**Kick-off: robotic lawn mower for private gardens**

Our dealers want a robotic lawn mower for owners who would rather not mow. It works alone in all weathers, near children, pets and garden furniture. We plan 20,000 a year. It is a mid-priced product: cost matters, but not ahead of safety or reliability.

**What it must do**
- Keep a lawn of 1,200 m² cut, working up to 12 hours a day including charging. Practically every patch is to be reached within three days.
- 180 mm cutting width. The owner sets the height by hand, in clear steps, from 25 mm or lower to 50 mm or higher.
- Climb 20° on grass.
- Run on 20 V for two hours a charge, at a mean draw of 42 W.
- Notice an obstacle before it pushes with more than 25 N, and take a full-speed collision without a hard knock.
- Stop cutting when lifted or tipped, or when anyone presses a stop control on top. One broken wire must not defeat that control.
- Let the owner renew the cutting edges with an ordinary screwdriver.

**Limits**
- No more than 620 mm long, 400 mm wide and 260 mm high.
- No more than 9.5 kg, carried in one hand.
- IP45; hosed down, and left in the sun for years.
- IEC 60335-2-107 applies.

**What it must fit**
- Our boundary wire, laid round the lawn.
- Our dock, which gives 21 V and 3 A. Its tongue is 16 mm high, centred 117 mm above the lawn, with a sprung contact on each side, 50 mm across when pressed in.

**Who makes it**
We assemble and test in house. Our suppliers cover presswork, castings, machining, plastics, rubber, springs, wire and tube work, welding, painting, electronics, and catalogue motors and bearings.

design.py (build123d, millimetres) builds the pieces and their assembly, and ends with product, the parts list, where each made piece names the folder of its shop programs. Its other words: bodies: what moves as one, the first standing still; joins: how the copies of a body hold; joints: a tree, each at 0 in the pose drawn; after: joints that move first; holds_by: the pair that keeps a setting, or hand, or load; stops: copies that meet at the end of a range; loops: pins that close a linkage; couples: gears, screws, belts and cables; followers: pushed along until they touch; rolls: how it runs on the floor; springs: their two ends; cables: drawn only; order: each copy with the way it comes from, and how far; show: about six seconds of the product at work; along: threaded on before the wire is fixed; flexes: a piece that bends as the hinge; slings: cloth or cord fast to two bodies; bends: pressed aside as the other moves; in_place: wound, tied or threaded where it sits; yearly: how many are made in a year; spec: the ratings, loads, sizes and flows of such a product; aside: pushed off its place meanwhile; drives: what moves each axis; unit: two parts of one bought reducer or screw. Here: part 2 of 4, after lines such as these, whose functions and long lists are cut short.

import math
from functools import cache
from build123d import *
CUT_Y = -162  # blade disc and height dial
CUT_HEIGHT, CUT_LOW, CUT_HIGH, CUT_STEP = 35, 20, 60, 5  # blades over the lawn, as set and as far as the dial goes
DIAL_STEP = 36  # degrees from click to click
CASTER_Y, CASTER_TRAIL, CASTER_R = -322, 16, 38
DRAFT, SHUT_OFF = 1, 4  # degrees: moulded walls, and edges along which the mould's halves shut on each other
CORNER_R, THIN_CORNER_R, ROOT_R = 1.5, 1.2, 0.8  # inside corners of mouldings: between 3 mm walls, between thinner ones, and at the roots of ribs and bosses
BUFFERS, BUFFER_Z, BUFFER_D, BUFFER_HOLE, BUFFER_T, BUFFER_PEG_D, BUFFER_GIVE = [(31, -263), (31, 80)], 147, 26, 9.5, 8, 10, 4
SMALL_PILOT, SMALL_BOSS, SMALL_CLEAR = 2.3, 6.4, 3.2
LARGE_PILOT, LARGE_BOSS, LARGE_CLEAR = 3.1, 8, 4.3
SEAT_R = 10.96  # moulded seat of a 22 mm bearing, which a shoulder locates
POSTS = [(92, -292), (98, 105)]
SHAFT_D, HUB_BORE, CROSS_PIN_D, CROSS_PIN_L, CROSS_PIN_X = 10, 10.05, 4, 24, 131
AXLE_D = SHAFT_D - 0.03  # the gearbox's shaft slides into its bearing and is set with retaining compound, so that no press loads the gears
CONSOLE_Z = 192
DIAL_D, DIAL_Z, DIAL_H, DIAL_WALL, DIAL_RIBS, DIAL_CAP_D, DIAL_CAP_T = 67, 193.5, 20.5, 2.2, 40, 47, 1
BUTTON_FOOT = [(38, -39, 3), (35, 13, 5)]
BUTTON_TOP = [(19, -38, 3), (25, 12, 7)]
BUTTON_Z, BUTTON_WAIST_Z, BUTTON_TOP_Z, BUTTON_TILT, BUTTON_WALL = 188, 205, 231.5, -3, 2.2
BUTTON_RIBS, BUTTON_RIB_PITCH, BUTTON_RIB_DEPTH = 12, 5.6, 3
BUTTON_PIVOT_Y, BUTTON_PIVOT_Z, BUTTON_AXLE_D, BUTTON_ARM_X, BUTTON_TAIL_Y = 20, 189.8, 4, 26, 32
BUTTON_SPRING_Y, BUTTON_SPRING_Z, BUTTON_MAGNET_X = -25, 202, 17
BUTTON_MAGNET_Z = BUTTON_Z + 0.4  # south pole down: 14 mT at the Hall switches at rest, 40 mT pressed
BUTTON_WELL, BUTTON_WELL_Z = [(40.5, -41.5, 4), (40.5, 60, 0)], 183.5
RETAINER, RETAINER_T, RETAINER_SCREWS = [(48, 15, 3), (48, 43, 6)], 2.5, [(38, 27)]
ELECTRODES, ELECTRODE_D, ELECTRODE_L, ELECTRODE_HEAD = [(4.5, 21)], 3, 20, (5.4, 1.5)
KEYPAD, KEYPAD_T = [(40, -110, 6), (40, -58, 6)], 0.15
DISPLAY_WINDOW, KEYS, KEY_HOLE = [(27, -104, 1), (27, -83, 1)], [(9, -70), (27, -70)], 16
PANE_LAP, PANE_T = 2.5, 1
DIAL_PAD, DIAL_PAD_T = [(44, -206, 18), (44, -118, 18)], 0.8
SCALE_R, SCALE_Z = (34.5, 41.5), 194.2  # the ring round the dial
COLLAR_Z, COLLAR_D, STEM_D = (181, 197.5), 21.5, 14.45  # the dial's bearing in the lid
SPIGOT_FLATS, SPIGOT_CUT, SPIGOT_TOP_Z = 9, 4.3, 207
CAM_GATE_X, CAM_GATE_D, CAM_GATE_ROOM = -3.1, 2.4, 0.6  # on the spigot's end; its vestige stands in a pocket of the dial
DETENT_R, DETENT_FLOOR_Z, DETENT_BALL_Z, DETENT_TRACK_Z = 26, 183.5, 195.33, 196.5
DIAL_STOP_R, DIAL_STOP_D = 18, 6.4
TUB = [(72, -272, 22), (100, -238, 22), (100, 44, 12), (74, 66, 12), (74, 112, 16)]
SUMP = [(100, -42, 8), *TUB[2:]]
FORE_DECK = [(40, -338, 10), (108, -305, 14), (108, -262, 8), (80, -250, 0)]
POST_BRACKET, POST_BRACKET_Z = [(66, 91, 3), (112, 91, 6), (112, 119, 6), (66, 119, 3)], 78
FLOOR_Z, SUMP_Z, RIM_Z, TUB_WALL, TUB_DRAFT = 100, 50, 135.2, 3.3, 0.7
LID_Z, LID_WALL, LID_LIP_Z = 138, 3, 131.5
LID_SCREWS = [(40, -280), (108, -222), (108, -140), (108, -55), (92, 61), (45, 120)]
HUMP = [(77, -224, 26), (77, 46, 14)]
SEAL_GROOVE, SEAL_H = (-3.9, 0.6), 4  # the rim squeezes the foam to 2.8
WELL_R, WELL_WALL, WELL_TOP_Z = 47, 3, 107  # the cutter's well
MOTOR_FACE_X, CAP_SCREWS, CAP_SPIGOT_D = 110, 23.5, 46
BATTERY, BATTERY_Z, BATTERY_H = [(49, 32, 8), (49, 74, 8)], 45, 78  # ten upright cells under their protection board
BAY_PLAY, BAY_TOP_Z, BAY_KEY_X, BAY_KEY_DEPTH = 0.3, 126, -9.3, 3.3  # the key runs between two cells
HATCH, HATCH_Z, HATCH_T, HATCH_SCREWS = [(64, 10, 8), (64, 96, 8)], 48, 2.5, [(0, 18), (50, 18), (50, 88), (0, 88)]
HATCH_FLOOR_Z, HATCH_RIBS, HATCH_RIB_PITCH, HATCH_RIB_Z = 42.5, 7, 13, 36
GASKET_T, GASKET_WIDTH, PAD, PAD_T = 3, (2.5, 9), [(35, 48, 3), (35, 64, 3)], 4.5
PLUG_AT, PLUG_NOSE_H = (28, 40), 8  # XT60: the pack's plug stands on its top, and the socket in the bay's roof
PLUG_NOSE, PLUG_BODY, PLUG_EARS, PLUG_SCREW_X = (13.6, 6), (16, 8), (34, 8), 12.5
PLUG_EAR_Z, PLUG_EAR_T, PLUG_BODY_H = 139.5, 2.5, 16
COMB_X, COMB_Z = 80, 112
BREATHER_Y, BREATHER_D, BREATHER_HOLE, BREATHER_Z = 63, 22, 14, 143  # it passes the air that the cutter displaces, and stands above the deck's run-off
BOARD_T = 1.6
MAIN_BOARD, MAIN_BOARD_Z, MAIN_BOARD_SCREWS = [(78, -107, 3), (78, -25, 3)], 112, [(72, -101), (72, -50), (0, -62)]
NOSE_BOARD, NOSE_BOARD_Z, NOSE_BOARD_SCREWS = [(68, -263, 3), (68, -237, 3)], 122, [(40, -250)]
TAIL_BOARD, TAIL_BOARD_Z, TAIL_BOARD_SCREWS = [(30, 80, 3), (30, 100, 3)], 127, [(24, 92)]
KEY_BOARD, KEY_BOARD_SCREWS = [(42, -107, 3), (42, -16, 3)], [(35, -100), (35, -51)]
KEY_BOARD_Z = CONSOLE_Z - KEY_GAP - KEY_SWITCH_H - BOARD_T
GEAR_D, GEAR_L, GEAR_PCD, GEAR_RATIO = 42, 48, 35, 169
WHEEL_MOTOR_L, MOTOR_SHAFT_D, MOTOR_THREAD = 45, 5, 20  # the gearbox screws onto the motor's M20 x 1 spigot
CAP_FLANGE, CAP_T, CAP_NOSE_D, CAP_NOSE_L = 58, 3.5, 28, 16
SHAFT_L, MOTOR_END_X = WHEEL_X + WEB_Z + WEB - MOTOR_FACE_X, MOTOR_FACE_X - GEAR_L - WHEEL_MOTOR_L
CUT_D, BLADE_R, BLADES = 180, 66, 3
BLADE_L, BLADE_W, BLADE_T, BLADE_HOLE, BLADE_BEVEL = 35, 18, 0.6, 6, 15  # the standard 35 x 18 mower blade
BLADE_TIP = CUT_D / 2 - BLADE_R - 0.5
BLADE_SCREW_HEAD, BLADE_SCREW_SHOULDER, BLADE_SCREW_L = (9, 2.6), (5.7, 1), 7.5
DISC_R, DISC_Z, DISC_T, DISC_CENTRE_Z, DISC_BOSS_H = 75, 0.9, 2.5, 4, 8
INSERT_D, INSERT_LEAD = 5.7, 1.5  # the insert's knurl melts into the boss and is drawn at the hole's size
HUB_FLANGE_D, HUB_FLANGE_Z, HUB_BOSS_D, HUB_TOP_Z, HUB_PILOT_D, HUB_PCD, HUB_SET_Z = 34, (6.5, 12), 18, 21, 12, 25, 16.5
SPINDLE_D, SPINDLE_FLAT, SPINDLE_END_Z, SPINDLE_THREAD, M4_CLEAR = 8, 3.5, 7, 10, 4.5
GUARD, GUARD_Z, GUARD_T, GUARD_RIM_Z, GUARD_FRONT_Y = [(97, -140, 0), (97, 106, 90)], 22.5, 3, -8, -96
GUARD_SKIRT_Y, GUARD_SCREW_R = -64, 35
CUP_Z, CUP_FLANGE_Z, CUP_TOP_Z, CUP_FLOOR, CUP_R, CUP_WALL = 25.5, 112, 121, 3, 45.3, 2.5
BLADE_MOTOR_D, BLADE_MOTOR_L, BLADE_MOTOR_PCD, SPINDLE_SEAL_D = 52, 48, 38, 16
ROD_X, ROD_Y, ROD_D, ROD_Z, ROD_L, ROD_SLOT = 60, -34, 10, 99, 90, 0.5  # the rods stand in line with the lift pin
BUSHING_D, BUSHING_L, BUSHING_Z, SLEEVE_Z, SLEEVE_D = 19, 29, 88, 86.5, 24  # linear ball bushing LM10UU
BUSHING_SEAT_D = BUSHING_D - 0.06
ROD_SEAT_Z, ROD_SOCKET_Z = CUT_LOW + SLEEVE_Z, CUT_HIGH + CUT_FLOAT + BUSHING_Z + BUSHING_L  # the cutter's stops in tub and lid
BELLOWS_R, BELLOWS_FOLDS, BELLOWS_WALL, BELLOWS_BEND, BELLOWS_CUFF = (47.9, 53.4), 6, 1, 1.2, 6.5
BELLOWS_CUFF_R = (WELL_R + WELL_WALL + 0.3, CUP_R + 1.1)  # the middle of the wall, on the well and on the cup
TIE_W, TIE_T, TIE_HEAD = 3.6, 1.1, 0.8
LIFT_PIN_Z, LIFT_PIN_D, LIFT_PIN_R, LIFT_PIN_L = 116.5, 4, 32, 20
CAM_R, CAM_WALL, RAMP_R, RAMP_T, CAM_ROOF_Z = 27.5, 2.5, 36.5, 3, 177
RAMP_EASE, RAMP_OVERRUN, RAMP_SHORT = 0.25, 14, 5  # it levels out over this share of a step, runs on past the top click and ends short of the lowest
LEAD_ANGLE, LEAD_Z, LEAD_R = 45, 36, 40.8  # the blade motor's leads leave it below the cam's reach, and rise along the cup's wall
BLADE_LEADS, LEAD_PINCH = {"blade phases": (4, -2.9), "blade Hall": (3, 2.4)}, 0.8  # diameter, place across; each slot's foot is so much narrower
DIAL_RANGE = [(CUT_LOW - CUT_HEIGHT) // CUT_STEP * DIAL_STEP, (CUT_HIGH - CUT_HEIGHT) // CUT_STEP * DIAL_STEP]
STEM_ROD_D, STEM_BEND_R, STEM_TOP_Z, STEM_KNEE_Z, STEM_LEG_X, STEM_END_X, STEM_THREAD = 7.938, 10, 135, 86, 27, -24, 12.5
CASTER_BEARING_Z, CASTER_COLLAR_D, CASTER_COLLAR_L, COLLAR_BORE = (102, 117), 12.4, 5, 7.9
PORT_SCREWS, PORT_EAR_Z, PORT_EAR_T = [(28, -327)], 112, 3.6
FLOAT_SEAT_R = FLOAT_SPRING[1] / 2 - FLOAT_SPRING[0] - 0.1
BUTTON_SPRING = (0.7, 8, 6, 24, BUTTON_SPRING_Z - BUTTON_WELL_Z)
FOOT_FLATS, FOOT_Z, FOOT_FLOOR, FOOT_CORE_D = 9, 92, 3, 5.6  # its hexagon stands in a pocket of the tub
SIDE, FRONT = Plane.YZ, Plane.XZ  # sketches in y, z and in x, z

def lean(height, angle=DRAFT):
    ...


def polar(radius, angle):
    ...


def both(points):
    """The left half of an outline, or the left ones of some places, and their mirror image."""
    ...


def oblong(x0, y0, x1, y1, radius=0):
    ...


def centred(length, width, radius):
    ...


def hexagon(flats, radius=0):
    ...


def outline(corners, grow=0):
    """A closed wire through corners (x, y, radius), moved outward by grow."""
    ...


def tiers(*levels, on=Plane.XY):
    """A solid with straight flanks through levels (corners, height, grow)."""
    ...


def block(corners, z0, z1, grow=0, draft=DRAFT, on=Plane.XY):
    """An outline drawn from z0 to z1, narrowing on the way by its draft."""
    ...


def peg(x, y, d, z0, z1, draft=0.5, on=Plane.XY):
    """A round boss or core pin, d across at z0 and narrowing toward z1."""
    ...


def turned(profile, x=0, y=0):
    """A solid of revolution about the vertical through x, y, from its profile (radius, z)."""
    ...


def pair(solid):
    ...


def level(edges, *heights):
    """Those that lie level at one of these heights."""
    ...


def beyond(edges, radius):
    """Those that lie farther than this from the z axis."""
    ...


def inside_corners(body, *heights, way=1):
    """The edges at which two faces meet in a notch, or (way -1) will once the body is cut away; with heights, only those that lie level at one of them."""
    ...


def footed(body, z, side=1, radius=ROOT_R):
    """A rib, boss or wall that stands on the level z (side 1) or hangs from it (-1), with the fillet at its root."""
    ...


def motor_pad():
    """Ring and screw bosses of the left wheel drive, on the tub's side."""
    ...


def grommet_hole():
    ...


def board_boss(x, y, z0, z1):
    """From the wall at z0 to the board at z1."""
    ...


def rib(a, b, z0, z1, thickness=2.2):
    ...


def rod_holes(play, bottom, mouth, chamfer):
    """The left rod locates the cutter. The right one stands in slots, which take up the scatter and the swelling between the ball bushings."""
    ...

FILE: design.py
def make_tub():
    under = FLOOR_Z - 3
    with BuildPart() as tub:
        # Floor, fore deck, wall and sump
        add(block(both(TUB), under, FLOOR_Z, 0, 0))
        add(block(both(FORE_DECK), under, FLOOR_Z, 0, 0))
        wall, sump = block(both(TUB), FLOOR_Z, RIM_Z, 0, TUB_DRAFT), block(both(SUMP), under, SUMP_Z, 0, TUB_DRAFT)
        add([wall, sump])
        # Brackets of the rear posts, and the fillets where they and the deck meet the wall, and the sump the floor
        wall, sump, (x, y, radius) = footed(wall, FLOOR_Z, 1, CORNER_R), footed(sump, under, -1, CORNER_R), SUMP[0]
        core = block([(x, y, r + 1.6) for x, y, r in POST_BRACKET], under, POST_BRACKET_Z - 1, -2.6, -0.5)
        add(pair(block(POST_BRACKET, FLOOR_Z, POST_BRACKET_Z) - (core.fillet(CORNER_R, level(core.edges(), under)) - sump)))
        add([wall & block(both(FORE_DECK), under, RIM_Z, -0.5), *pair(wall & block(POST_BRACKET, under, FLOOR_Z + 3, -0.5))])
        add(sump & block(oblong(radius - x, y - 5, x - radius, y + 2), FLOOR_Z, under - 3, 0, 10))
        # Bosses of the lid's screws, outside the seal
        inward = lambda x, y: (x, y + 9) if y < -270 else (x, y - 9) if y > 100 else (x - 5.8, y - 6.9) if y > 0 else (x - 9, y)
        add([boss for x, y in LID_SCREWS for boss in pair(peg(x, y, LARGE_BOSS + 0.7, under, LID_Z) + rib((x, y), inward(x, y), under + 0.5, LID_LIP_Z - 1.5))])
        fillet([edge for edge in inside_corners(tub) if abs((edge @ 1).Z - (edge @ 0).Z) > (RIM_Z - FLOOR_Z) * 0.7], ROOT_R)
        # Ribs that carry the caster's tower and the front posts
        for a, b, top in (((8, CASTER_Y + 9), (12, -271), 122), ((11, CASTER_Y + 5), (62, -271), 106), ((83, -283), (76, -265), 105)):
            add(pair(footed(rib(a, b, FLOOR_Z - 1, top, 2.6), FLOOR_Z)))
        stock, holes = motor_pad()
        add([solid for one in stock for solid in pair(one)])
        # The room inside
        for corners, floor in (([*TUB[:2], (TUB[1][0], 0, 0)], FLOOR_Z), (SUMP, SUMP_Z + 3)):
            room = tiers(*((both(corners), z, lean(z - FLOOR_Z, TUB_DRAFT) - TUB_WALL) for z in (floor, RIM_Z + 1)))
            add(room.fillet(CORNER_R, level(room.edges(), floor)), mode=Mode.SUBTRACT)
        add([solid for one in holes for solid in pair(one)], mode=Mode.SUBTRACT)
        add(grommet_hole(), mode=Mode.SUBTRACT)
        # Battery bay, open from below, with its lead-in and key, and the socket's hole and bosses in its roof
        add(block(both(BATTERY), BAY_TOP_Z + 3, SUMP_Z + 1, BAY_PLAY + 2.8, -TUB_DRAFT))
        mouth = BAY_PLAY + lean(BAY_TOP_Z - SUMP_Z, TUB_DRAFT)
        bay = tiers(*((both(BATTERY), z, grow) for z, grow in ((BAY_TOP_Z, BAY_PLAY), (SUMP_Z + 1.5, mouth), (SUMP_Z, mouth + 0.8))))
        bay = bay.fillet(CORNER_R, level(bay.edges(), BAY_TOP_Z))
        add(bay - rib((BAY_KEY_X, BATTERY[0][1] - 3), (BAY_KEY_X, BATTERY[0][1] + BAY_KEY_DEPTH), BAY_TOP_Z + 1, SUMP_Z + 2, 2.8), mode=Mode.SUBTRACT)
        with Locations(PLUG_AT):
            add(block(centred(*PLUG_BODY, 1.5), BAY_TOP_Z - 1, BAY_TOP_Z + 4, 0.15, 0), mode=Mode.SUBTRACT)
            add(pair(board_boss(PLUG_SCREW_X, 0, BAY_TOP_Z + 3, PLUG_EAR_Z)))
        add([peg(x, y, LARGE_BOSS, SUMP_Z + 1, SUMP_Z + 13) for x, y in both(HATCH_SCREWS)])
        fillet(inside_corners(tub, SUMP_Z + 3), CORNER_R)
        add([peg(x, y, LARGE_PILOT, SUMP_Z, SUMP_Z + 10.5, 0) for x, y in both(HATCH_SCREWS)], mode=Mode.SUBTRACT)
        # Cutter well, seats of the guide rods, and floor ribs, which leave room for the bellows' cuff
        add(footed(peg(0, CUT_Y, 2 * (WELL_R + WELL_WALL), FLOOR_Z, WELL_TOP_Z), FLOOR_Z))
        add(pair(footed(peg(ROD_X, CUT_Y + ROD_Y, ROD_D + 7, FLOOR_Z, ROD_SEAT_Z), FLOOR_Z)))
        ribs = [((57, CUT_Y), (98, CUT_Y)), ((ROD_X, CUT_Y + ROD_Y), (90, -247)), ((ROD_X, CUT_Y + ROD_Y), (98, CUT_Y + ROD_Y)),
                ((40, CUT_Y + 41), (98, -112)), ((22, CUT_Y - 53), (34, -270))]
        add([one for a, b in ribs for one in pair(footed(rib(a, b, FLOOR_Z - 1, ROD_SEAT_Z - 1.5), FLOOR_Z))])
        # Combs that pinch the charger's and the nose board's leads
        comb = rib((COMB_X - 6, CUT_Y), (COMB_X + 6, CUT_Y), FLOOR_Z, COMB_Z + 5, 2.4)
        add(pair(comb - [rib((COMB_X + x, CUT_Y - 3), (COMB_X + x, CUT_Y + 3), COMB_Z + 6, COMB_Z - 1, 1.95) for x in (-2, 2)]))
        add(peg(0, CUT_Y, 2 * WELL_R, WELL_TOP_Z + 1, under - 1, -0.5), mode=Mode.SUBTRACT)
        add(rod_holes(-0.08, ROD_Z, ROD_SEAT_Z, 0.5), mode=Mode.SUBTRACT)
        # Caster tower with its two bearing seats
        low, high = CASTER_BEARING_Z
        add(footed(peg(0, CASTER_Y, 28, FLOOR_Z, high + 7), FLOOR_Z, 1, CORNER_R))
        add(turned([(0, under), (11.4, under), (SEAT_R, low - 1), (SEAT_R, low + 7), (10, low + 7), (9.9, high), (SEAT_R, high),
                    (SEAT_R, high + 6.5), (11.4, high + 7), (0, high + 7)], 0, CASTER_Y), mode=Mode.SUBTRACT)
        # Pockets of the four posts' feet
        with Locations(both(POSTS)):
            add(footed(block(hexagon(FOOT_FLATS + 5.6, 3), under, FOOT_Z - FOOT_FLOOR), under, -1))
            add(tiers(*((hexagon(FOOT_FLATS, 0.3), z, grow) for z, grow in ((FOOT_Z, 0.05), (FLOOR_Z - 1, 0.15), (FLOOR_Z, 0.8)))), mode=Mode.SUBTRACT)
            add(peg(0, 0, LARGE_CLEAR, FOOT_Z, FOOT_Z - FOOT_FLOOR, 0), mode=Mode.SUBTRACT)
        # Bosses of the boards and the charging port
        seats = ((MAIN_BOARD_SCREWS, MAIN_BOARD_Z), (NOSE_BOARD_SCREWS, NOSE_BOARD_Z), (PORT_SCREWS, PORT_EAR_Z))
        add([footed(board_boss(x, y, FLOOR_Z, top), FLOOR_Z) for places, top in seats for x, y in both(places)])
        with Locations(both(LID_SCREWS)):
            add([peg(0, 0, LARGE_PILOT, LID_Z, LID_Z - 15, 0), peg(0, 0, 4.4, under, LID_Z - 17)], mode=Mode.SUBTRACT)
    return tub.part


def make_lid():
    top, under = LID_Z + LID_WALL, CONSOLE_Z - 2.8
    with BuildPart() as lid:
        # Deck with its lips, and the hump that carries the console
        add([block(both(TUB), LID_Z, z, SEAL_GROOVE[1] + 2.2, 0.7) for z in (LID_LIP_Z, top)])
        add(block(both(HUMP), CONSOLE_Z, LID_Z, 0, -3))
        add(block(both(BUTTON_WELL), BUTTON_WELL_Z, CONSOLE_Z + 1, 0, -1), mode=Mode.SUBTRACT)
        room = block(both(HUMP), under, LID_Z - 1, -2.8, -3) - block(both(BUTTON_WELL), BUTTON_WELL_Z - 2.5, CONSOLE_Z, 2.5, -1)
        add([room, block(both(TUB), LID_LIP_Z, LID_Z, SEAL_GROOVE[0] - 2, 1)], mode=Mode.SUBTRACT)
        fillet(inside_corners(lid, LID_Z, top, under, BUTTON_WELL_Z, BUTTON_WELL_Z - 2.5), CORNER_R)
        # Groove of the seal, and the screw ears
        groove = block(both(TUB), LID_Z, LID_LIP_Z - 1, SEAL_GROOVE[1], -1) - block(both(TUB), LID_Z, LID_LIP_Z - 2, SEAL_GROOVE[0], 1)
        add(groove, mode=Mode.SUBTRACT)
        fillet(inside_corners(lid, LID_Z), ROOT_R)
        with Locations(both(LID_SCREWS)):
            add(peg(0, 0, 13, LID_Z, top, 1))
            add(peg(0, 0, LARGE_CLEAR, LID_Z, top, 0), mode=Mode.SUBTRACT)
        # Breather and sound hole, in a collar
        add(peg(0, BREATHER_Y, BREATHER_D + 0.6, top, BREATHER_Z, DRAFT))
        add(peg(0, BREATHER_Y, BREATHER_HOLE, LID_Z, BREATHER_Z, -DRAFT), mode=Mode.SUBTRACT)
        # Splash ribs beside the stop button, under the surround
        add(pair(rib((HUMP[1][0] - 9, BUTTON_WELL[0][1] - 8), (HUMP[1][0] - 9, 28), CONSOLE_Z - 1, CONSOLE_Z + 11, 2)))
        # Pegs of the shell's four buffers, on gussets, and the bosses of the tail board
        with Locations(both(BUFFERS)):
            add(peg(0, 0, BUFFER_PEG_D + 0.2, top, BUFFER_Z + BUFFER_T + 1))
            add([rib(polar(8, turn), polar(8, turn + 180), top, BUFFER_Z) for turn in (45, 135)])
            add(peg(0, 0, BUFFER_PEG_D - 4.6, LID_Z - CORNER_R, BUFFER_Z + BUFFER_T - 1.5), mode=Mode.SUBTRACT)
        fillet(inside_corners(lid, top, CONSOLE_Z), ROOT_R)
        add([board_boss(x, y, LID_Z, TAIL_BOARD_Z + BOARD_T) for x, y in both(TAIL_BOARD_SCREWS)])
        # Dial: pad, ring with the scale's ticks, bearing, stop post and detent pocket
        add(block(both(DIAL_PAD), CONSOLE_Z, CONSOLE_Z + DIAL_PAD_T, 0, 20))
        with Locations((0, CUT_Y)):
            add(turned([(SCALE_R[0], CONSOLE_Z), (SCALE_R[0] + 0.3, SCALE_Z), (SCALE_R[1] - 1.5, SCALE_Z), (SCALE_R[1] + 0.8, CONSOLE_Z)]))
            tick = block(oblong(SCALE_R[0] + 1, -0.6, SCALE_R[1], 0.6), SCALE_Z - 0.5, SCALE_Z + 1, 0, 0)
            add([tick.rotate(Axis.Z, 90 + turn) for turn in range(DIAL_RANGE[0], DIAL_RANGE[1] + 1, DIAL_STEP)], mode=Mode.SUBTRACT)
            add([peg(0, 0, COLLAR_D, CONSOLE_Z - 1, z) for z in COLLAR_Z])
            add([peg(0, 0, STEM_D + 0.3, *COLLAR_Z), peg(0, 0, STEM_D + 1.3, COLLAR_Z[0], COLLAR_Z[0] + 1, 45)], mode=Mode.SUBTRACT)
            add(peg(0, 0, 17.4, COLLAR_Z[1], COLLAR_Z[1] - 2.6, 0), mode=Mode.SUBTRACT)  # seat of the O-ring 14 x 2
            add(peg(0, -DIAL_STOP_R, DIAL_STOP_D, CONSOLE_Z, CONSOLE_Z + 5.5))
            add(peg(0, -DIAL_STOP_R, 2.6, under, CONSOLE_Z + 3.3), mode=Mode.SUBTRACT)
            add([peg(0, DETENT_R, 8, CONSOLE_Z - 1, z) for z in (DETENT_FLOOR_Z - 2, DETENT_BALL_Z + 0.7)])
            add(peg(0, DETENT_R, 5.15, DETENT_FLOOR_Z, DETENT_TRACK_Z, -0.5), mode=Mode.SUBTRACT)
        # Sockets of the guide rods, with funnels that find them as the lid comes down
        add(pair(peg(ROD_X, CUT_Y + ROD_Y, ROD_D + 7, ROD_SOCKET_Z, under + 1, -0.5)))
        fillet(inside_corners(lid, under), ROOT_R)
        add(rod_holes(0.1, under, ROD_SOCKET_Z, 1.8), mode=Mode.SUBTRACT)
        # Keypad: bead, display window with its rebate, key holes and the board's bosses
        add(block(both(KEYPAD), CONSOLE_Z, CONSOLE_Z + 1, 3, 20) - block(both(KEYPAD), CONSOLE_Z, CONSOLE_Z + 2, 0.4, -20))
        add([block(both(DISPLAY_WINDOW), under - 1, CONSOLE_Z, 0, 0), *(peg(x, y, KEY_HOLE, under - 1, CONSOLE_Z, 0) for x, y in both(KEYS))], mode=Mode.SUBTRACT)
        add(block(both(DISPLAY_WINDOW), CONSOLE_Z - PANE_T, CONSOLE_Z, PANE_LAP + 0.2, 0), mode=Mode.SUBTRACT)
        add([board_boss(x, y, under + 0.5, KEY_BOARD_Z + BOARD_T) for x, y in both(KEY_BOARD_SCREWS)])
        # Stop button: spring peg, cradles of its axle, bosses of the retainer and the rain electrodes
        add(peg(0, BUTTON_SPRING_Y, BUTTON_SPRING[1] - 2 * BUTTON_SPRING[0] - 0.3, BUTTON_WELL_Z, BUTTON_WELL_Z + 2, 8))
        x = BUTTON_ARM_X + 3
        notch = block([(BUTTON_PIVOT_Y + a * (BUTTON_AXLE_D / 2 + 0.12), z, r) for a, z, r in
                       ((-1, 200, 0), (-1, BUTTON_PIVOT_Z - 2.12, 2.1), (1, BUTTON_PIVOT_Z - 2.12, 2.1), (1, 200, 0))], x - 1, x + 5, 0, 0, SIDE)
        add(pair(block(oblong(x, BUTTON_PIVOT_Y - 5, x + 3, BUTTON_PIVOT_Y + 5), BUTTON_WELL_Z, CONSOLE_Z) - notch))
        add([board_boss(x, y, BUTTON_WELL_Z, CONSOLE_Z) for x, y in both(RETAINER_SCREWS)])
        add([peg(x, y, 7.4, BUTTON_WELL_Z, CONSOLE_Z + RETAINER_T) for x, y in both(ELECTRODES)])
        add([peg(x, y, ELECTRODE_D + 0.08, CONSOLE_Z + 4, BUTTON_WELL_Z - 4, 0) for x, y in both(ELECTRODES)], mode=Mode.SUBTRACT)
    return lid.part


def make_lid_seal():
    with BuildPart() as seal:
        with BuildSketch():
            add(Face(outline(both(TUB), SEAL_GROOVE[1])))
            add(Face(outline(both(TUB), SEAL_GROOVE[0])), mode=Mode.SUBTRACT)
        extrude(amount=SEAL_H)
    return seal.part


def make_battery_hatch():
    under = HATCH_FLOOR_Z - HATCH_T
    with BuildPart() as hatch:
        # A tray for the pack's foot, whose walls and rim keep the flange straight against the gasket
        add(block(both(HATCH), HATCH_Z, HATCH_FLOOR_Z) - block(both(HATCH), HATCH_FLOOR_Z, HATCH_Z - HATCH_T, -2.2, 3))
        add(block(both(BATTERY), HATCH_Z, under, GASKET_WIDTH[0] + 2, 3))
        # Skid ribs
        front, rear = (y for _, y, _ in BATTERY)
        fin = [(front - 9, HATCH_Z - 1, 0), (front + 1, HATCH_RIB_Z, 4), (rear - 1, HATCH_RIB_Z, 4), (rear + 9, HATCH_Z - 1, 0)]
        with GridLocations(HATCH_RIB_PITCH, 1, HATCH_RIBS, 1):
            add(block(fin, -2, 2, 0, 0, SIDE) & rib((0, 0), (0, 100), HATCH_Z, 30, 1.8))
        add(block(both(BATTERY), HATCH_Z, HATCH_FLOOR_Z, GASKET_WIDTH[0] - 0.5, 3), mode=Mode.SUBTRACT)
        # Spacers that set the gasket's squeeze, and rails that the battery stands on
        with Locations(both(HATCH_SCREWS)):
            add(peg(0, 0, LARGE_BOSS, HATCH_Z, SUMP_Z, 3))
            add(peg(0, 0, LARGE_CLEAR, HATCH_Z - HATCH_T, SUMP_Z, 0), mode=Mode.SUBTRACT)
        with Locations([(k * HATCH_RIB_PITCH, 0) for k in (-3.5, -1.5, 1.5, 3.5)]):
            add(rib((0, front + 4), (0, rear - 4), HATCH_FLOOR_Z, BATTERY_Z, 1.8))
    return hatch.part


def make_hatch_gasket():
    with BuildPart() as gasket:
        with BuildSketch():
            add(Face(outline(both(BATTERY), GASKET_WIDTH[1])))
            add(Face(outline(both(BATTERY), GASKET_WIDTH[0])), mode=Mode.SUBTRACT)
        extrude(amount=GASKET_T)
    return gasket.part


def make_battery_pad():
    with BuildPart() as pad:
        with BuildSketch():
            add(Face(outline(both(PAD))))
        extrude(amount=PAD_T)
    return pad.part


def make_battery():
    front, rear = (y for _, y, _ in BATTERY)
    with BuildPart() as battery:
        add(block(both(BATTERY), 0, BATTERY_H, 0, 0))
        chamfer(battery.edges().filter_by(Plane.XY), 1.5)
        # Groove for the bay's key, plug, and the strap by which the pack is pulled out
        add(block(oblong(BAY_KEY_X - 1.8, front - 1, BAY_KEY_X + 1.8, front + BAY_KEY_DEPTH + 0.4), -1, BATTERY_H + 1, 0, 0), mode=Mode.SUBTRACT)
        with Locations((*PLUG_AT, BATTERY_H)):
            add(tiers(*((centred(*PLUG_NOSE, 1.2), z, grow) for z, grow in ((0, 0), (PLUG_NOSE_H - 0.8, 0), (PLUG_NOSE_H, -0.8)))))
        bow = [(front + 4, 2, 0), (front + 9, -2, 3), (rear - 9, -2, 3), (rear - 4, 2, 0)]
        add(block(bow, -7, 7, 0, 0, SIDE) - block(bow, -8, 8, -0.8, 0, SIDE))
    return battery.part


def make_battery_socket():
    with BuildPart() as socket:
        add(block(centred(*PLUG_BODY, 1.5), -PLUG_BODY_H, 0, 0, 0))
        add(block(centred(*PLUG_EARS, 3.9), 0, PLUG_EAR_T, 0, 0))
        add(block(centred(*PLUG_NOSE, 1.2), -PLUG_BODY_H, PLUG_NOSE_H - PLUG_BODY_H, 0.1, 0), mode=Mode.SUBTRACT)
        with GridLocations(2 * PLUG_SCREW_X, 1, 2, 1):
            Cylinder(SMALL_CLEAR / 2, 4 * PLUG_EAR_T, mode=Mode.SUBTRACT)
    return socket.part


def make_bump_buffer():
    """Stretched onto its peg."""
    return tube(BUFFER_D, BUFFER_HOLE, BUFFER_T)


def bare_board(corners, screws):
    with BuildPart() as board:
        with BuildSketch():
            add(Face(outline(both(corners))))
            with Locations(both(screws)):
                Circle(SMALL_CLEAR / 2, mode=Mode.SUBTRACT)
        extrude(amount=BOARD_T)
    return board.part


def make_main_board():
    return bare_board(MAIN_BOARD, MAIN_BOARD_SCREWS)


def make_nose_board():
    return bare_board(NOSE_BOARD, NOSE_BOARD_SCREWS)


def make_tail_board():
    return bare_board(TAIL_BOARD, TAIL_BOARD_SCREWS)


def make_key_board():
    return bare_board(KEY_BOARD, KEY_BOARD_SCREWS)


# ======== Console

def make_keypad_film():
    with BuildPart() as film:
        with BuildSketch():
            add(Face(outline(both(KEYPAD))))
        extrude(amount=KEYPAD_T)
    return film.part


def make_display_pane():
    with BuildPart() as pane:
        with BuildSketch():
            add(Face(outline(both(DISPLAY_WINDOW), PANE_LAP)))
        extrude(amount=PANE_T)
    return pane.part


def make_dial():
    top, radius = DIAL_Z + DIAL_H, DIAL_D / 2
    with BuildPart() as dial:
        with BuildSketch(Plane.XZ):
            Polygon((0, top - DIAL_CAP_T), (DIAL_CAP_D / 2, top - DIAL_CAP_T), (DIAL_CAP_D / 2 + 0.2, top), (radius - 2.6, top), (radius - 1.6, top - 1),
                    (radius - 1, DIAL_Z), (radius - 1 - DIAL_WALL, DIAL_Z), (radius - 1.6 - DIAL_WALL, top - 3), (0, top - 3), align=None)
        revolve(axis=Axis.Z)
        fillet(inside_corners(dial, top - 3), THIN_CORNER_R)
        # Hub with its hexagon socket and screw pocket, and the ring that bears on the lid; its spokes keep the O-ring down
        add(block(hexagon(SPIGOT_FLATS + 4.2, 2.5), COLLAR_Z[1], top - 2, 0, -0.5))
        add([spigot(0.05), peg(CAM_GATE_X + 0.3, 0, CAM_GATE_D + 1, SPIGOT_TOP_Z - 1, SPIGOT_TOP_Z + CAM_GATE_ROOM, 0)], mode=Mode.SUBTRACT)
        add([peg(0, 0, 8.2, SPIGOT_TOP_Z + 2.5, top, -0.5), peg(0, 0, LARGE_CLEAR, SPIGOT_TOP_Z - 1, top, 0)], mode=Mode.SUBTRACT)
        add(peg(0, 0, COLLAR_D - 0.4, COLLAR_Z[1], top - 2, -0.5) - peg(0, 0, 17.6, COLLAR_Z[1], top - 1))
        with PolarLocations(0, 6):
            add(rib((SPIGOT_FLATS / 2 + 2, 0), (9.3, 0), top - 2, COLLAR_Z[1], 1.6))
        # Detent track with nine notches, and the two stop ribs with a strut between them
        add(peg(0, 0, 2 * DETENT_R + 1.8, DETENT_TRACK_Z, top - 2, -1) - peg(0, 0, 2 * DETENT_R - 1.8, DETENT_TRACK_Z, top - 1, 1))
        notch = block([(-3.4, DETENT_TRACK_Z - 0.5, 0), (3.4, DETENT_TRACK_Z - 0.5, 0), (0, DETENT_TRACK_Z + 1.9, 0)], DETENT_R - 2, DETENT_R + 2, 0, 0, SIDE)
        add([notch.rotate(Axis.Z, 90 - turn) for turn in range(DIAL_RANGE[0], DIAL_RANGE[1] + 1, DIAL_STEP)], mode=Mode.SUBTRACT)
        reach = math.degrees(math.asin((DIAL_STOP_D / 2 + 0.95) / DIAL_STOP_R))
        ends = (-90 - DIAL_RANGE[1] - reach, -90 - DIAL_RANGE[0] + reach)
        add(rib(*(polar(DIAL_STOP_R, angle) for angle in ends), top - 2, DIAL_Z + 0.5, 1.8))
        for angle in ends:
            stop = rib(polar(9.8, angle), polar(DIAL_STOP_R + 3.3, angle), top - 2, DIAL_Z + 0.5)
            add(stop - peg(0, 0, COLLAR_D + 1, COLLAR_Z[1] + 0.5, DIAL_Z, -1))
        fillet(beyond(inside_corners(dial, top - 3), COLLAR_D / 2 - 1), ROOT_R)
        # Pointer and grip ribs
        add(block([(-1.8, DIAL_CAP_D / 2 + 1.5, 0), (1.8, DIAL_CAP_D / 2 + 1.5, 0), (0, radius - 3.5, 0)], top - 0.5, top + 1, 0, 0), mode=Mode.SUBTRACT)
        grip = oblong(radius - 2.6, -1.5, radius, 1.5, 1)
        with PolarLocations(0, DIAL_RIBS):
            add(tiers((grip, DIAL_Z, 0), (grip, top - 1.4, -0.3), (oblong(radius - 3.2, -1.5, radius - 1.2, 1.5, 0.9), top - 0.2, -0.5)))
    return dial.part

def spigot(grow):
    """The hexagon on the cam's stem; one corner is cut off, so that the dial fits one way."""
    half = (SPIGOT_FLATS / math.sqrt(3) - SPIGOT_CUT) * math.sqrt(3)
    corners = [(SPIGOT_CUT, half, 0), *hexagon(SPIGOT_FLATS)[1:], (SPIGOT_CUT, -half, 0)]
    return tiers(*((corners, z, grow - inset) for z, inset in ((COLLAR_Z[1] - 1, 0), (SPIGOT_TOP_Z - 0.6, 0.09), (SPIGOT_TOP_Z, 0.5))))


def make_dial_cap():
    with BuildPart() as cap:
        with BuildSketch():
            Circle(DIAL_CAP_D / 2 - 0.2)
        extrude(amount=DIAL_CAP_T)
    return cap.part


def button_body(grow, back=0):
    """back: how far the hollow's front stands behind the ribs; its corners are rounder by half of this."""
    shifted = lambda half: both([(x, y + back * (y < 0) * (1.25 if half is BUTTON_TOP else 1), r + back / 2) for x, y, r in half])
    crown = Plane(origin=(0, BUTTON_TOP[0][1], BUTTON_TOP_Z)).rotated((BUTTON_TILT, 0, 0))
    crown = crown.shift_origin(crown.from_local_coords((0, -BUTTON_TOP[0][1], 0)))
    rings = [outline(shifted(BUTTON_FOOT), grow).moved(Pos(0, 0, BUTTON_Z + grow)), outline(shifted(BUTTON_FOOT), grow - 0.4).moved(Pos(0, 0, BUTTON_WAIST_Z + grow / 3)),
             *(crown * outline(shifted(BUTTON_TOP), grow + out).moved(Pos(0, 0, grow + z)) for out, z in ((0.3, -1.5), (-1, 0)))]
    return Solid.make_loft(rings, ruled=True)


def button_grooves():
    """Between the ribs of the button's front."""
    (foot, front, _), top = BUTTON_FOOT[0], BUTTON_TOP[0][0]
    field = both([(foot - 3, BUTTON_PIVOT_Z + 3, 0), (foot - 3, BUTTON_WAIST_Z - 1, 0), (top - 1.5, BUTTON_TOP_Z - 4, 0)])
    ends = (-front - BUTTON_RIB_DEPTH, -front + 2)
    bars = [block(oblong(x - 1.7, BUTTON_Z, x + 1.7, BUTTON_TOP_Z), *ends, 0, -2, FRONT)
            for x in ((k - (BUTTON_RIBS - 1) / 2) * BUTTON_RIB_PITCH for k in range(BUTTON_RIBS))]
    return [bar & block(field, *ends, 0, -2, FRONT) for bar in bars]


def make_stop_button():
    with BuildPart() as button:
        add(button_body(0))
        # Spring seat, magnet tubes and the arms' webs inside
        seat = peg(0, BUTTON_SPRING_Y, 10, BUTTON_SPRING_Z, BUTTON_TOP_Z, -0.7) + peg(0, BUTTON_SPRING_Y, 6.3, BUTTON_SPRING_Z, BUTTON_SPRING_Z - 2.5, 5)
        tubes = pair(peg(BUTTON_MAGNET_X, BUTTON_SPRING_Y, 9.2, BUTTON_Z, BUTTON_TOP_Z, -0.7) - peg(BUTTON_MAGNET_X, BUTTON_SPRING_Y, 5.2, BUTTON_Z, BUTTON_TOP_Z + 1)
                     - peg(BUTTON_MAGNET_X, BUTTON_SPRING_Y, 6.1, BUTTON_Z, BUTTON_MAGNET_Z + 3, 0))
        seat -= peg(0, BUTTON_SPRING_Y, 4, BUTTON_SPRING_Z - 3, BUTTON_TOP_Z + 1)
        webs = pair(rib((BUTTON_ARM_X, 3), (BUTTON_ARM_X, 12.3), BUTTON_TOP_Z, BUTTON_WELL_Z + 1.5, 2.8))
        add([web & block(oblong(-40, 0, 40, 15), BUTTON_WELL_Z, BUTTON_Z + 1, 0, 0) for web in webs])
        hollow = button_body(-BUTTON_WALL, BUTTON_RIB_DEPTH - 0.5)
        hollow = hollow.fillet(THIN_CORNER_R, [edge for edge in hollow.edges() if edge.center().Z > BUTTON_TOP_Z - 10 and abs((edge % 0.5).Z) < 0.2])
        add(hollow - [seat, *tubes, *webs], mode=Mode.SUBTRACT)
        add(button_grooves(), mode=Mode.SUBTRACT)
        fillet(inside_corners(button).filter_by_position(Axis.Y, BUTTON_FOOT[0][1], BUTTON_FOOT[0][1] + BUTTON_RIB_DEPTH + 0.1), ROOT_R)
        # Arms with the axle's stubs; their heels stop the button's rise
        arm = [(11.6, BUTTON_WELL_Z + 1.5, 0), (BUTTON_PIVOT_Y, BUTTON_WELL_Z + 1.5, 0), (BUTTON_TAIL_Y - 4, BUTTON_WELL_Z, 0), (BUTTON_TAIL_Y, BUTTON_WELL_Z, 0),
               (BUTTON_TAIL_Y, BUTTON_PIVOT_Z, 0), (BUTTON_PIVOT_Y, CONSOLE_Z - 0.3, 0), (11.5, CONSOLE_Z - 0.3, 0)]
        draft = block(oblong(BUTTON_ARM_X - 2, 0, BUTTON_ARM_X + 2, BUTTON_TAIL_Y - 0.1), CONSOLE_Z, BUTTON_WELL_Z - 1, 0, 0.6)
        add(pair(block(arm, BUTTON_ARM_X - 3, BUTTON_ARM_X + 3, 0, 0, SIDE) & draft))
        add(pair(peg(BUTTON_PIVOT_Y, BUTTON_PIVOT_Z, BUTTON_AXLE_D, BUTTON_ARM_X, BUTTON_ARM_X + 7, 0, SIDE)))
    return button.part


def make_button_retainer():
    with BuildPart() as retainer:
        with BuildSketch():
            add(Face(outline(both(RETAINER))))
            with Locations(both(RETAINER_SCREWS)):
                Circle(SMALL_CLEAR / 2, mode=Mode.SUBTRACT)
            with Locations((0, ELECTRODES[0][1])):
                SlotCenterToCenter(2 * ELECTRODES[0][0], 7.7, mode=Mode.SUBTRACT)
        extrude(amount=RETAINER_T, taper=2)
    return retainer.part


def electrode_profile():
    (head, height), r = ELECTRODE_HEAD, ELECTRODE_D / 2
    return [(0, -ELECTRODE_L), (r - 0.3, -ELECTRODE_L), (r, 0.6 - ELECTRODE_L), (r, 0), (head / 2, 0), (head / 2, height - 0.5), (head / 2 - 0.7, height), (0, height)]


def make_rain_electrode():
    with BuildPart() as electrode:
        with BuildSketch(Plane.XZ):
            Polygon(*electrode_profile(), align=None)
        revolve(axis=Axis.Z)
    return electrode.part


# ======== Cutter and its height mechanism, about z

def ramp_z(angle):
    """The top of the cam's ramp; the lift pin rests on it at -90 degrees. It is level at each click, so that the cutter's weight can't turn the dial,
    and climbs 17 degrees between them, where the dial takes 0.9 N m at most."""
    clicks, part = divmod((angle + 90) / DIAL_STEP, 1)
    near = min(part, 1 - part)
    rise = (near ** 2 / (2 * RAMP_EASE) if near < RAMP_EASE else near - RAMP_EASE / 2) / (1 - RAMP_EASE)
    return CUT_HEIGHT + LIFT_PIN_Z - LIFT_PIN_D / 2 - 0.02 - CUT_STEP * (clicks + (rise if part < 0.5 else 1 - rise))


# At the lowest click the cutter stands on its own stop and the pin lies in the ramp's gap, so that the lid goes on and off with cam and dial fitted.
RAMP_ANGLES = (-90 - DIAL_RANGE[1] - RAMP_OVERRUN, -90 - DIAL_RANGE[0] - RAMP_SHORT)


def cam_bore(z):
    return CAM_R + lean(CAM_ROOF_Z - z, 0.6)


def cam_gap(reach):
    """The room ahead of the skirt's tall end, which leans under the roof so that the mould shuts off along it."""
    foot = ramp_z(RAMP_ANGLES[1]) - RAMP_T
    end = [(lean(min(z, CAM_ROOF_Z) - foot, SHUT_OFF) - 0.9, z, 0) for z in (foot - 6, CAM_ROOF_Z, CAM_ROOF_Z + 5)]
    return block([*end, (reach, end[-1][1], 0), (reach, end[0][1], 0)], 0, 2 * RAMP_R, 0, 0, SIDE).rotate(Axis.Z, RAMP_ANGLES[1])


def along_ramp(profile):
    """A solid through sections (radius, z), which profile gives for each height of the ramp; it runs on into the gap, where it is trimmed."""
    angles = [RAMP_ANGLES[0] + (RAMP_ANGLES[1] + 8 - RAMP_ANGLES[0]) * k / 99 for k in range(100)]
    sections = [[Vector(*polar(r, angle), z) for r, z in profile(ramp_z(angle))] for angle in angles]
    rails = [Edge.make_spline(list(corners), parameters=[angle - angles[0] for angle in angles]) for corners in zip(*sections)]
    sides = [Face.make_surface_from_curves(a, b) for a, b in zip(rails, rails[1:] + rails[:1])]
    return Solid(Shell([*sides, *(Face(Wire.make_polygon(sections[end])) for end in (0, -1))])).fix()


def make_height_cam():
    roof = CAM_ROOF_Z + CAM_WALL
    with BuildPart() as cam:
        # Skirt and ramp, which climbs 5 mm a click
        add(along_ramp(lambda z: [(cam_bore(z - RAMP_T), z - RAMP_T), (RAMP_R, z - RAMP_T), (RAMP_R - 0.1, z), (cam_bore(z) + CAM_WALL, z),
                                  (cam_bore(roof - 0.7) + CAM_WALL, roof - 0.7), (cam_bore(roof - 0.7), roof - 0.7)]))
        add(cam_gap(8), mode=Mode.SUBTRACT)
        # Roof and stem
        with BuildSketch(Plane.XZ):
            Polygon((4.8, CAM_ROOF_Z), (CAM_R + 1.8, CAM_ROOF_Z), (CAM_R + 1.7, roof),
                    (8.5, roof), (8.4, COLLAR_Z[0] - 0.3), (STEM_D / 2, COLLAR_Z[0] - 0.3), (STEM_D / 2 - 0.17, COLLAR_Z[1] - 0.8),
                    (STEM_D / 2 - 0.6, COLLAR_Z[1] - 0.2), (0, COLLAR_Z[1] - 0.2), (0, COLLAR_Z[1] - 3.8), (4.55, COLLAR_Z[1] - 3.8), align=None)
        revolve(axis=Axis.Z)
        fillet(beyond(inside_corners(cam), CAM_R - 1).filter_by(lambda edge: edge.length > CAM_R and (edge @ 0.5).Z < CAM_ROOF_Z + 0.1), THIN_CORNER_R)
        # Fins that find and centre the float spring
        fin = turned([(5.5, CAM_ROOF_Z), (FLOAT_SEAT_R, CAM_ROOF_Z), (FLOAT_SEAT_R - 0.2, CAM_ROOF_Z - 2.5), (7, CAM_ROOF_Z - 8), (5.7, CAM_ROOF_Z - 8)])
        with PolarLocations(0, 6):
            add(fin & rib((0, 0), (FLOAT_SEAT_R + 1, 0), CAM_ROOF_Z, CAM_ROOF_Z - 9, 1.6))
        add(spigot(0))
        add(peg(0, 0, LARGE_PILOT + 0.1, SPIGOT_TOP_Z, SPIGOT_TOP_Z - 11.3, 0.6), mode=Mode.SUBTRACT)  # blind, as it lies inside the O-ring
    return cam.part


def lift_pin_hole():
    return peg(0, LIFT_PIN_Z, LIFT_PIN_D - 0.08, CUP_R - 4, CUP_R + 10, 0, FRONT)


def lead_slots():
    """Tapered slots in the cup's rim, which pinch the motor's leads and keep them off the cam."""
    return [block(centred(17, d - LEAD_PINCH, 0), CUP_FLANGE_Z, CUP_TOP_Z + 1, 0, -3).moved(Pos(CUP_R + 3.5, aside)).rotate(Axis.Z, LEAD_ANGLE)
            for d, aside in BLADE_LEADS.values()]


def make_motor_cup():
    floor, flange = CUP_Z + CUP_FLOOR, CUP_FLANGE_Z
    rim = CUP_R + lean(flange - CUP_Z, 0.5)
    with BuildPart() as cup:
        add([peg(0, 0, 2 * rim, flange, z) for z in (CUP_Z, CUP_TOP_Z)])
        # Flange, ribbed arms with the bushings' sleeves, and the lug of the lift pin; the wall under the flange is plain, for the bellows
        arm = [(0, -rim - 1, 0), (ROD_X, ROD_Y - SLEEVE_D / 2 + 1, 0), (ROD_X + SLEEVE_D / 2 - 2, ROD_Y + 4, 0), (*polar(rim + 1, 25), 0), (0, 0, 0)]
        add([peg(0, 0, 2 * rim + 4, flange, flange + 3, 1), *pair(block(arm, flange, flange + 3))])
        fillet(inside_corners(cup, flange, flange + 3), ROOT_R)
        ends = (((12, 2 - rim), (ROD_X, ROD_Y - 9)), ((ROD_X + 8, ROD_Y + 3), polar(rim - 1, 22)), ((ROD_X, ROD_Y), polar(rim - 1, -28)))
        above = [*(rib(a, b, flange + 1, CUP_TOP_Z) for a, b in ends), peg(ROD_X, ROD_Y, SLEEVE_D + 0.2, flange, CUP_TOP_Z)]
        below, over_arm = peg(ROD_X, ROD_Y, SLEEVE_D + 0.2, flange, SLEEVE_Z), block(arm, flange - 2, flange + 5, -0.3)
        roots = [*(footed(one.split(Plane.XY.offset(flange + 3)), flange + 3) for one in above), footed(below, flange, -1, CORNER_R)]
        add([solid for one in (*above, below, *(root & over_arm for root in roots)) for solid in pair(one)])
        add(block(oblong(-4.6, -LIFT_PIN_R - LIFT_PIN_L, 4.6, 1 - CUP_R, 1), flange, CUP_TOP_Z, 0, 0.5))
        add(peg(0, 0, 2 * (CUP_R - CUP_WALL), floor, CUP_TOP_Z, -0.5), mode=Mode.SUBTRACT)
        # Bored seats of the ball bushings, 0.06 tight, with a lead-in and a shoulder
        r, top = BUSHING_SEAT_D / 2, BUSHING_Z + BUSHING_L
        seat = [(0, SLEEVE_Z), (ROD_D / 2 + 1.5, SLEEVE_Z), (ROD_D / 2 + 1.5, BUSHING_Z), (r, BUSHING_Z), (r, top - 1), (r + 0.3, top), (r + 0.5, CUP_TOP_Z), (0, CUP_TOP_Z)]
        add([*pair(turned(seat, ROD_X, ROD_Y)), lift_pin_hole(), *lead_slots()], mode=Mode.SUBTRACT)
        # Seat of the shaft seal and the motor's pilot, the motor's screws and the guard's bosses
        add(peg(0, 0, SPINDLE_SEAL_D + 5, CUP_Z, HUB_TOP_Z + 0.5))
        add(peg(0, 0, SPINDLE_SEAL_D, floor, HUB_TOP_Z, 0), mode=Mode.SUBTRACT)
        with PolarLocations(BLADE_MOTOR_PCD / 2, 4, 45):
            add(peg(0, 0, M4_CLEAR, floor, CUP_Z, 0), mode=Mode.SUBTRACT)
        with PolarLocations(GUARD_SCREW_R, 4):
            add(peg(0, 0, LARGE_BOSS, floor, CUP_Z + 13.5))
            add(peg(0, 0, LARGE_PILOT + 0.1, CUP_Z, CUP_Z + 11.5, 0.6), mode=Mode.SUBTRACT)
        fillet(inside_corners(cup, floor, CUP_Z), THIN_CORNER_R)
    return cup.part


def bellows_line():
    """The middle of the bellows' wall (radius, z), from the well's collar up to the cup's flange; it is 16 long at the lowest setting and 56 at the highest."""
    (low, high), top = BELLOWS_CUFF_R, CUT_HEIGHT + CUP_FLANGE_Z - BELLOWS_WALL
    first, last = WELL_TOP_Z + 1.5, top - BELLOWS_CUFF
    step = (last - first) / (2 * BELLOWS_FOLDS - 1)
    radii = [low, *(BELLOWS_R[k % 2] for k in range(1, 2 * BELLOWS_FOLDS)), high]
    folds = [(r, first + k * step) for k in range(2 * BELLOWS_FOLDS) for r in radii[k:k + 2]]
    return [(low, FLOOR_Z + BELLOWS_WALL), *folds, (high, top)]


def bellows_wall():
    with BuildSketch(Plane.XZ) as wall:
        with BuildLine():
            FilletPolyline(*bellows_line(), radius=BELLOWS_BEND)
            offset(amount=BELLOWS_WALL / 2, side=Side.BOTH)
        make_face()
    return wall.sketch


def make_bellows():
    """EPDM of 40 Shore A: the cutter's weight closes its folds at the lowest setting."""
    wall = bellows_wall()
    with BuildPart() as bellows:
        revolve(wall, axis=Axis.Z)
    return bellows.part


def cable_tie(radius):
    """Drawn tight round a cuff, with its head toward the nose."""
    r = radius + BELLOWS_WALL / 2 - 0.1
    return tube(2 * (r + TIE_T), 2 * r, TIE_W) + block(oblong(-3, -r - 4, 3, -r - 0.5, 0.5), -TIE_HEAD, TIE_W + TIE_HEAD, 0, 0)


def guard_room():
    """Under the guard, open toward the nose for the standing grass."""
    inside = tiers(*((both(GUARD), z, grow) for z, grow in ((GUARD_RIM_Z, 2.4), (GUARD_Z - 3, -1.6), (GUARD_Z, -5))))
    mouth = [(-170, GUARD_RIM_Z - 1, 0), (GUARD_SKIRT_Y, GUARD_RIM_Z - 1, 0), (GUARD_SKIRT_Y - 3, GUARD_Z - 8, 5), (GUARD_SKIRT_Y - 14, GUARD_Z - 0.5, 0),
             (-170, GUARD_Z - 0.5, 0)]
    return inside + block(mouth, -140, 140, 0, 0, SIDE)


def make_guard():
    top = GUARD_Z + GUARD_T
    with BuildPart() as guard:
        add(tiers(*((both(GUARD), z, grow) for z, grow in ((GUARD_RIM_Z, 6), (GUARD_RIM_Z + 2.5, 5.8), (GUARD_RIM_Z + 3, 4.6), (top - 5, 1), (top, -4)))))
        add(guard_room(), mode=Mode.SUBTRACT)
        fillet(inside_corners(guard, GUARD_Z, GUARD_Z - 3, GUARD_RIM_Z + 3), CORNER_R)
        add(block(both([(130, -160, 0), (130, GUARD_SKIRT_Y + 8, 0), (66, GUARD_FRONT_Y, 20)]), GUARD_Z - 4, top + 1, 0, 0), mode=Mode.SUBTRACT)
        Cylinder(BLADE_MOTOR_PCD / 2 + 7, 4 * top, mode=Mode.SUBTRACT)
        with PolarLocations(GUARD_SCREW_R, 4):
            Cylinder(LARGE_CLEAR / 2, 4 * top, mode=Mode.SUBTRACT)
    return guard.part


def make_disc_hub():
    """The end screw draws the bore's floor against the shaft's end; the set screw on the flat carries the torque."""
    low, high = HUB_FLANGE_Z
    with BuildPart() as hub:
        with BuildSketch(Plane.XZ):
            Polygon((SPINDLE_D / 2, SPINDLE_END_Z), (M4_CLEAR / 2, SPINDLE_END_Z), (M4_CLEAR / 2, DISC_CENTRE_Z),
                    (HUB_PILOT_D / 2 - 0.5, DISC_CENTRE_Z), (HUB_PILOT_D / 2, DISC_CENTRE_Z + 0.5), (HUB_PILOT_D / 2, low),
                    (HUB_FLANGE_D / 2 - 0.4, low), (HUB_FLANGE_D / 2, low + 0.4), (HUB_FLANGE_D / 2, high - 0.4), (HUB_FLANGE_D / 2 - 0.4, high), (HUB_BOSS_D / 2, high),
                    (HUB_BOSS_D / 2, HUB_TOP_Z - 0.5), (HUB_BOSS_D / 2 - 0.5, HUB_TOP_Z), (SPINDLE_D / 2 + 0.4, HUB_TOP_Z), (SPINDLE_D / 2, HUB_TOP_Z - 0.4), align=None)
        revolve(axis=Axis.Z)
        with PolarLocations(HUB_PCD / 2, BLADES, 60):
            add(peg(0, 0, 4, low, high, 0), mode=Mode.SUBTRACT)
        add(peg(0, HUB_SET_Z, 4, 0, HUB_BOSS_D, 0, SIDE), mode=Mode.SUBTRACT)
    return hub.part


def make_blade_disc():
    with BuildPart() as disc:
        with BuildSketch(Plane.XZ):
            Polygon((HUB_PILOT_D / 2 + 0.1, DISC_CENTRE_Z), (22, DISC_CENTRE_Z), (50, DISC_Z), (DISC_R - 1, DISC_Z), (DISC_R, DISC_Z + 1), (DISC_R + 0.2, DISC_Z + 7),
                    (DISC_R - 1.8, DISC_Z + 7), (DISC_R - 2.2, DISC_Z + DISC_T), (50, DISC_Z + DISC_T), (22, DISC_CENTRE_Z + DISC_T),
                    (HUB_PILOT_D / 2 + 0.1, DISC_CENTRE_Z + DISC_T), align=None)
        revolve(axis=Axis.Z)
        with PolarLocations(0, 2 * BLADES):
            add(rib((HUB_FLANGE_D / 2 + 3, 0), (DISC_R - 1.5, 0), DISC_CENTRE_Z + 0.3, DISC_Z + 7, 1.8) + rib((36, 0), (DISC_R - 1.5, 0), DISC_Z + 2, DISC_CENTRE_Z + 1, 1.9))
        with PolarLocations(BLADE_R, BLADES):
            add(peg(0, 0, 11.6, DISC_Z + 1, DISC_Z + DISC_BOSS_H, 1))
            add(peg(0, 0, INSERT_D, DISC_Z, DISC_Z + DISC_BOSS_H, 0), mode=Mode.SUBTRACT)  # for the inserts, on which the screws' shoulders bear
        with PolarLocations(HUB_PCD / 2, BLADES, 60):
            Cylinder(M4_CLEAR / 2, 30, mode=Mode.SUBTRACT)
    return disc.part


def make_blade():
    """Along x from its pivot, bevelled on both long edges."""
    bevel = BLADE_T / math.tan(math.radians(BLADE_BEVEL))
    with BuildPart() as blade:
        with BuildSketch(SIDE.offset(BLADE_TIP - BLADE_L)):
            Polygon((-BLADE_W / 2, 0), (BLADE_W / 2, 0), (BLADE_W / 2 - bevel, BLADE_T), (bevel - BLADE_W / 2, BLADE_T), align=None)
        extrude(amount=BLADE_L)
        Cylinder(BLADE_HOLE / 2, 4, mode=Mode.SUBTRACT)
    return blade.part


def blade_screw_drive():
    """The cross recess."""
    return [p for k in range(4) for p in (Vector(x, y).rotate(Axis.Z, 90 * k) for x, y in ((2.3, -0.55), (2.3, 0.55), (0.8, 0.8)))]


def make_blade_screw():
    """The shoulder bears at z = 0 and leaves the blade 0.4 of play."""
    (head, height), (shoulder, length) = BLADE_SCREW_HEAD, BLADE_SCREW_SHOULDER
    with BuildPart() as screw:
        with BuildSketch(Plane.XZ):
            Polygon((0, -BLADE_SCREW_L), (1.6, -BLADE_SCREW_L), (2, 0.4 - BLADE_SCREW_L), (2, 0), (shoulder / 2, 0), (shoulder / 2, length), (head / 2, length),
                    (head / 2, length + height - 1), (head / 2 - 1.2, length + height), (0, length + height), align=None)
        revolve(axis=Axis.Z)
        with BuildSketch(Plane.XY.offset(length + height)):
            Polygon(*blade_screw_drive(), align=None)
        extrude(amount=-2, mode=Mode.SUBTRACT)
    return screw.part


def make_blade_stator():
    """The motor's face lies at z = 0."""
    with BuildPart() as motor:
        r, length = BLADE_MOTOR_D / 2, BLADE_MOTOR_L
        add(turned([(SPINDLE_D / 2 + 0.05, -2), (SPINDLE_SEAL_D / 2 - 0.05, -2), (SPINDLE_SEAL_D / 2 - 0.05, 0), (r - 1, 0), (r, 1), (r, length - 2), (r - 2, length),
                    (FLOAT_SEAT_R, length), (FLOAT_SEAT_R, length + 4), (FLOAT_SEAT_R - 1, length + 5), (0, length + 5), (0, length), (SPINDLE_D / 2 + 0.05, length), (SPINDLE_D / 2 + 0.05, length - 7),
                    (12, length - 7), (12, 9), (SPINDLE_D / 2 + 0.05, 9)]))
        with PolarLocations(BLADE_MOTOR_PCD / 2, 4, 45):
            add(peg(0, 0, 4, 0, 8.5, 0), mode=Mode.SUBTRACT)
    return motor.part


def make_blade_rotor():
    end = SPINDLE_END_Z - CUP_Z - CUP_FLOOR
    with BuildPart() as rotor:
        r, length = SPINDLE_D / 2, BLADE_MOTOR_L
        add(turned([(0, end), (r - 0.7, end), (r, end + 0.7), (r, 9.2), (11.5, 9.2), (11.5, length - 7.2), (r, length - 7.2), (r, length - 0.5), (0, length - 0.5)]))
        add([block(oblong(SPINDLE_FLAT, -5, 6, 5), end, end + 12.5, 0, 0), peg(0, 0, 4, end, end + SPINDLE_THREAD, 0)], mode=Mode.SUBTRACT)
    return rotor.part


# ======== Wheel drive, about z, the gearbox's face at z = 0

def make_motor_cap():
    with BuildPart() as cap:
        with BuildSketch():
            RectangleRounded(CAP_FLANGE, CAP_FLANGE, 6)
        extrude(amount=CAP_T, taper=1)
        add(turned([(GEAR_D / 2 + 0.05, 0), (GEAR_D / 2 + 0.15, -9.5), (GEAR_D / 2 + 0.5, -10), (CAP_SPIGOT_D / 2 - 0.5, -10),
                    (CAP_SPIGOT_D / 2 - 0.05, -9.3), (CAP_SPIGOT_D / 2 + 0.05, 0)]))
        add(peg(0, 0, CAP_NOSE_D, CAP_T, CAP_NOSE_L, 1))
        # Seat of bearing 6900 and the shaft seal
        add(turned([(0, 0), (9.5, 0), (9.6, CAP_T), (SEAT_R, CAP_T), (SEAT_R, CAP_T + 6), (11.04, CAP_NOSE_L - 0.5), (11.4, CAP_NOSE_L), (0, CAP_NOSE_L)]),
            mode=Mode.SUBTRACT)
        with PolarLocations(GEAR_PCD / 2, 4):
            add(peg(0, 0, 3.4, 0, CAP_T, -0.5), mode=Mode.SUBTRACT)
        with GridLocations(2 * CAP_SCREWS, 2 * CAP_SCREWS, 2, 2):
            add(peg(0, 0, LARGE_CLEAR, 0, CAP_T, -0.5), mode=Mode.SUBTRACT)
    return cap.part


def make_gear_case():
    r, bore = GEAR_D / 2, SHAFT_D / 2 + 0.05
    with BuildPart() as case:
        add(turned([(bore, 0), (r - 0.5, 0), (r, -0.5), (r, -GEAR_L), (MOTOR_THREAD / 2, -GEAR_L), (MOTOR_THREAD / 2, 7 - GEAR_L), (5, 7 - GEAR_L),
                    (5, -20), (18, -20), (18, -11), (bore, -11)]))
        with PolarLocations(GEAR_PCD / 2, 4):
            add(peg(0, 0, 3, 0, -8.5, 0), mode=Mode.SUBTRACT)
    return case.part


def make_gear_output():
    r = AXLE_D / 2
    with BuildPart() as output:
        add(turned([(0, -19.8), (17.5, -19.8), (17.5, -11.2), (r, -11.2), (r, SHAFT_L - 0.6), (r - 0.6, SHAFT_L), (2.5, SHAFT_L), (2.5, SHAFT_L - 12), (0, SHAFT_L - 12)]))
        add(peg(0, CROSS_PIN_X - MOTOR_FACE_X, CROSS_PIN_D, -r, r, 0, SIDE), mode=Mode.SUBTRACT)
    return output.part


def make_gear_pinion():
    return turned([(MOTOR_SHAFT_D / 2 + 0.015, -30), (4.9, -30), (4.9, -20.2), (MOTOR_SHAFT_D / 2 + 0.015, -20.2)])


def make_wheel_stator():
    r, end = GEAR_D / 2, -GEAR_L - WHEEL_MOTOR_L
    with BuildPart() as stator:
        add(turned([(2.55, 5 - GEAR_L), (MOTOR_THREAD / 2, 5 - GEAR_L), (MOTOR_THREAD / 2, -GEAR_L), (r - 0.5, -GEAR_L),
                    (r - 0.5, end + 2), (r - 2.5, end), (0, end), (0, end + 2), (2.55, end + 2), (2.55, end + 8),
                    (11.5, end + 8), (11.5, -GEAR_L - 6), (2.55, -GEAR_L - 6)]))
    return stator.part


def make_wheel_rotor():
    end = -GEAR_L - WHEEL_MOTOR_L
    with BuildPart() as rotor:
        add(turned([(0, -20.5), (2.5, -20.5), (2.5, -GEAR_L - 6.2), (11, -GEAR_L - 6.2), (11, end + 8.2), (2.5, end + 8.2), (2.5, end + 2.5), (0, end + 2.5)]))
    return rotor.part


# ======== Caster

def stem_corners():
    """From the swivel's top round to the axle's end, about the swivel's axis."""
    return [(0, 0, STEM_TOP_Z), (0, 0, STEM_KNEE_Z), (STEM_LEG_X, CASTER_TRAIL, STEM_KNEE_Z), (STEM_LEG_X, CASTER_TRAIL, CASTER_R), (STEM_END_X, CASTER_TRAIL, CASTER_R)]


def make_caster_stem():
    with BuildPart() as stem:
        with BuildLine():
            FilletPolyline(*stem_corners(), radius=STEM_BEND_R)
        with BuildSketch(Plane.XY.offset(STEM_TOP_Z)):
            Circle(STEM_ROD_D / 2)
        sweep()
    return stem.part
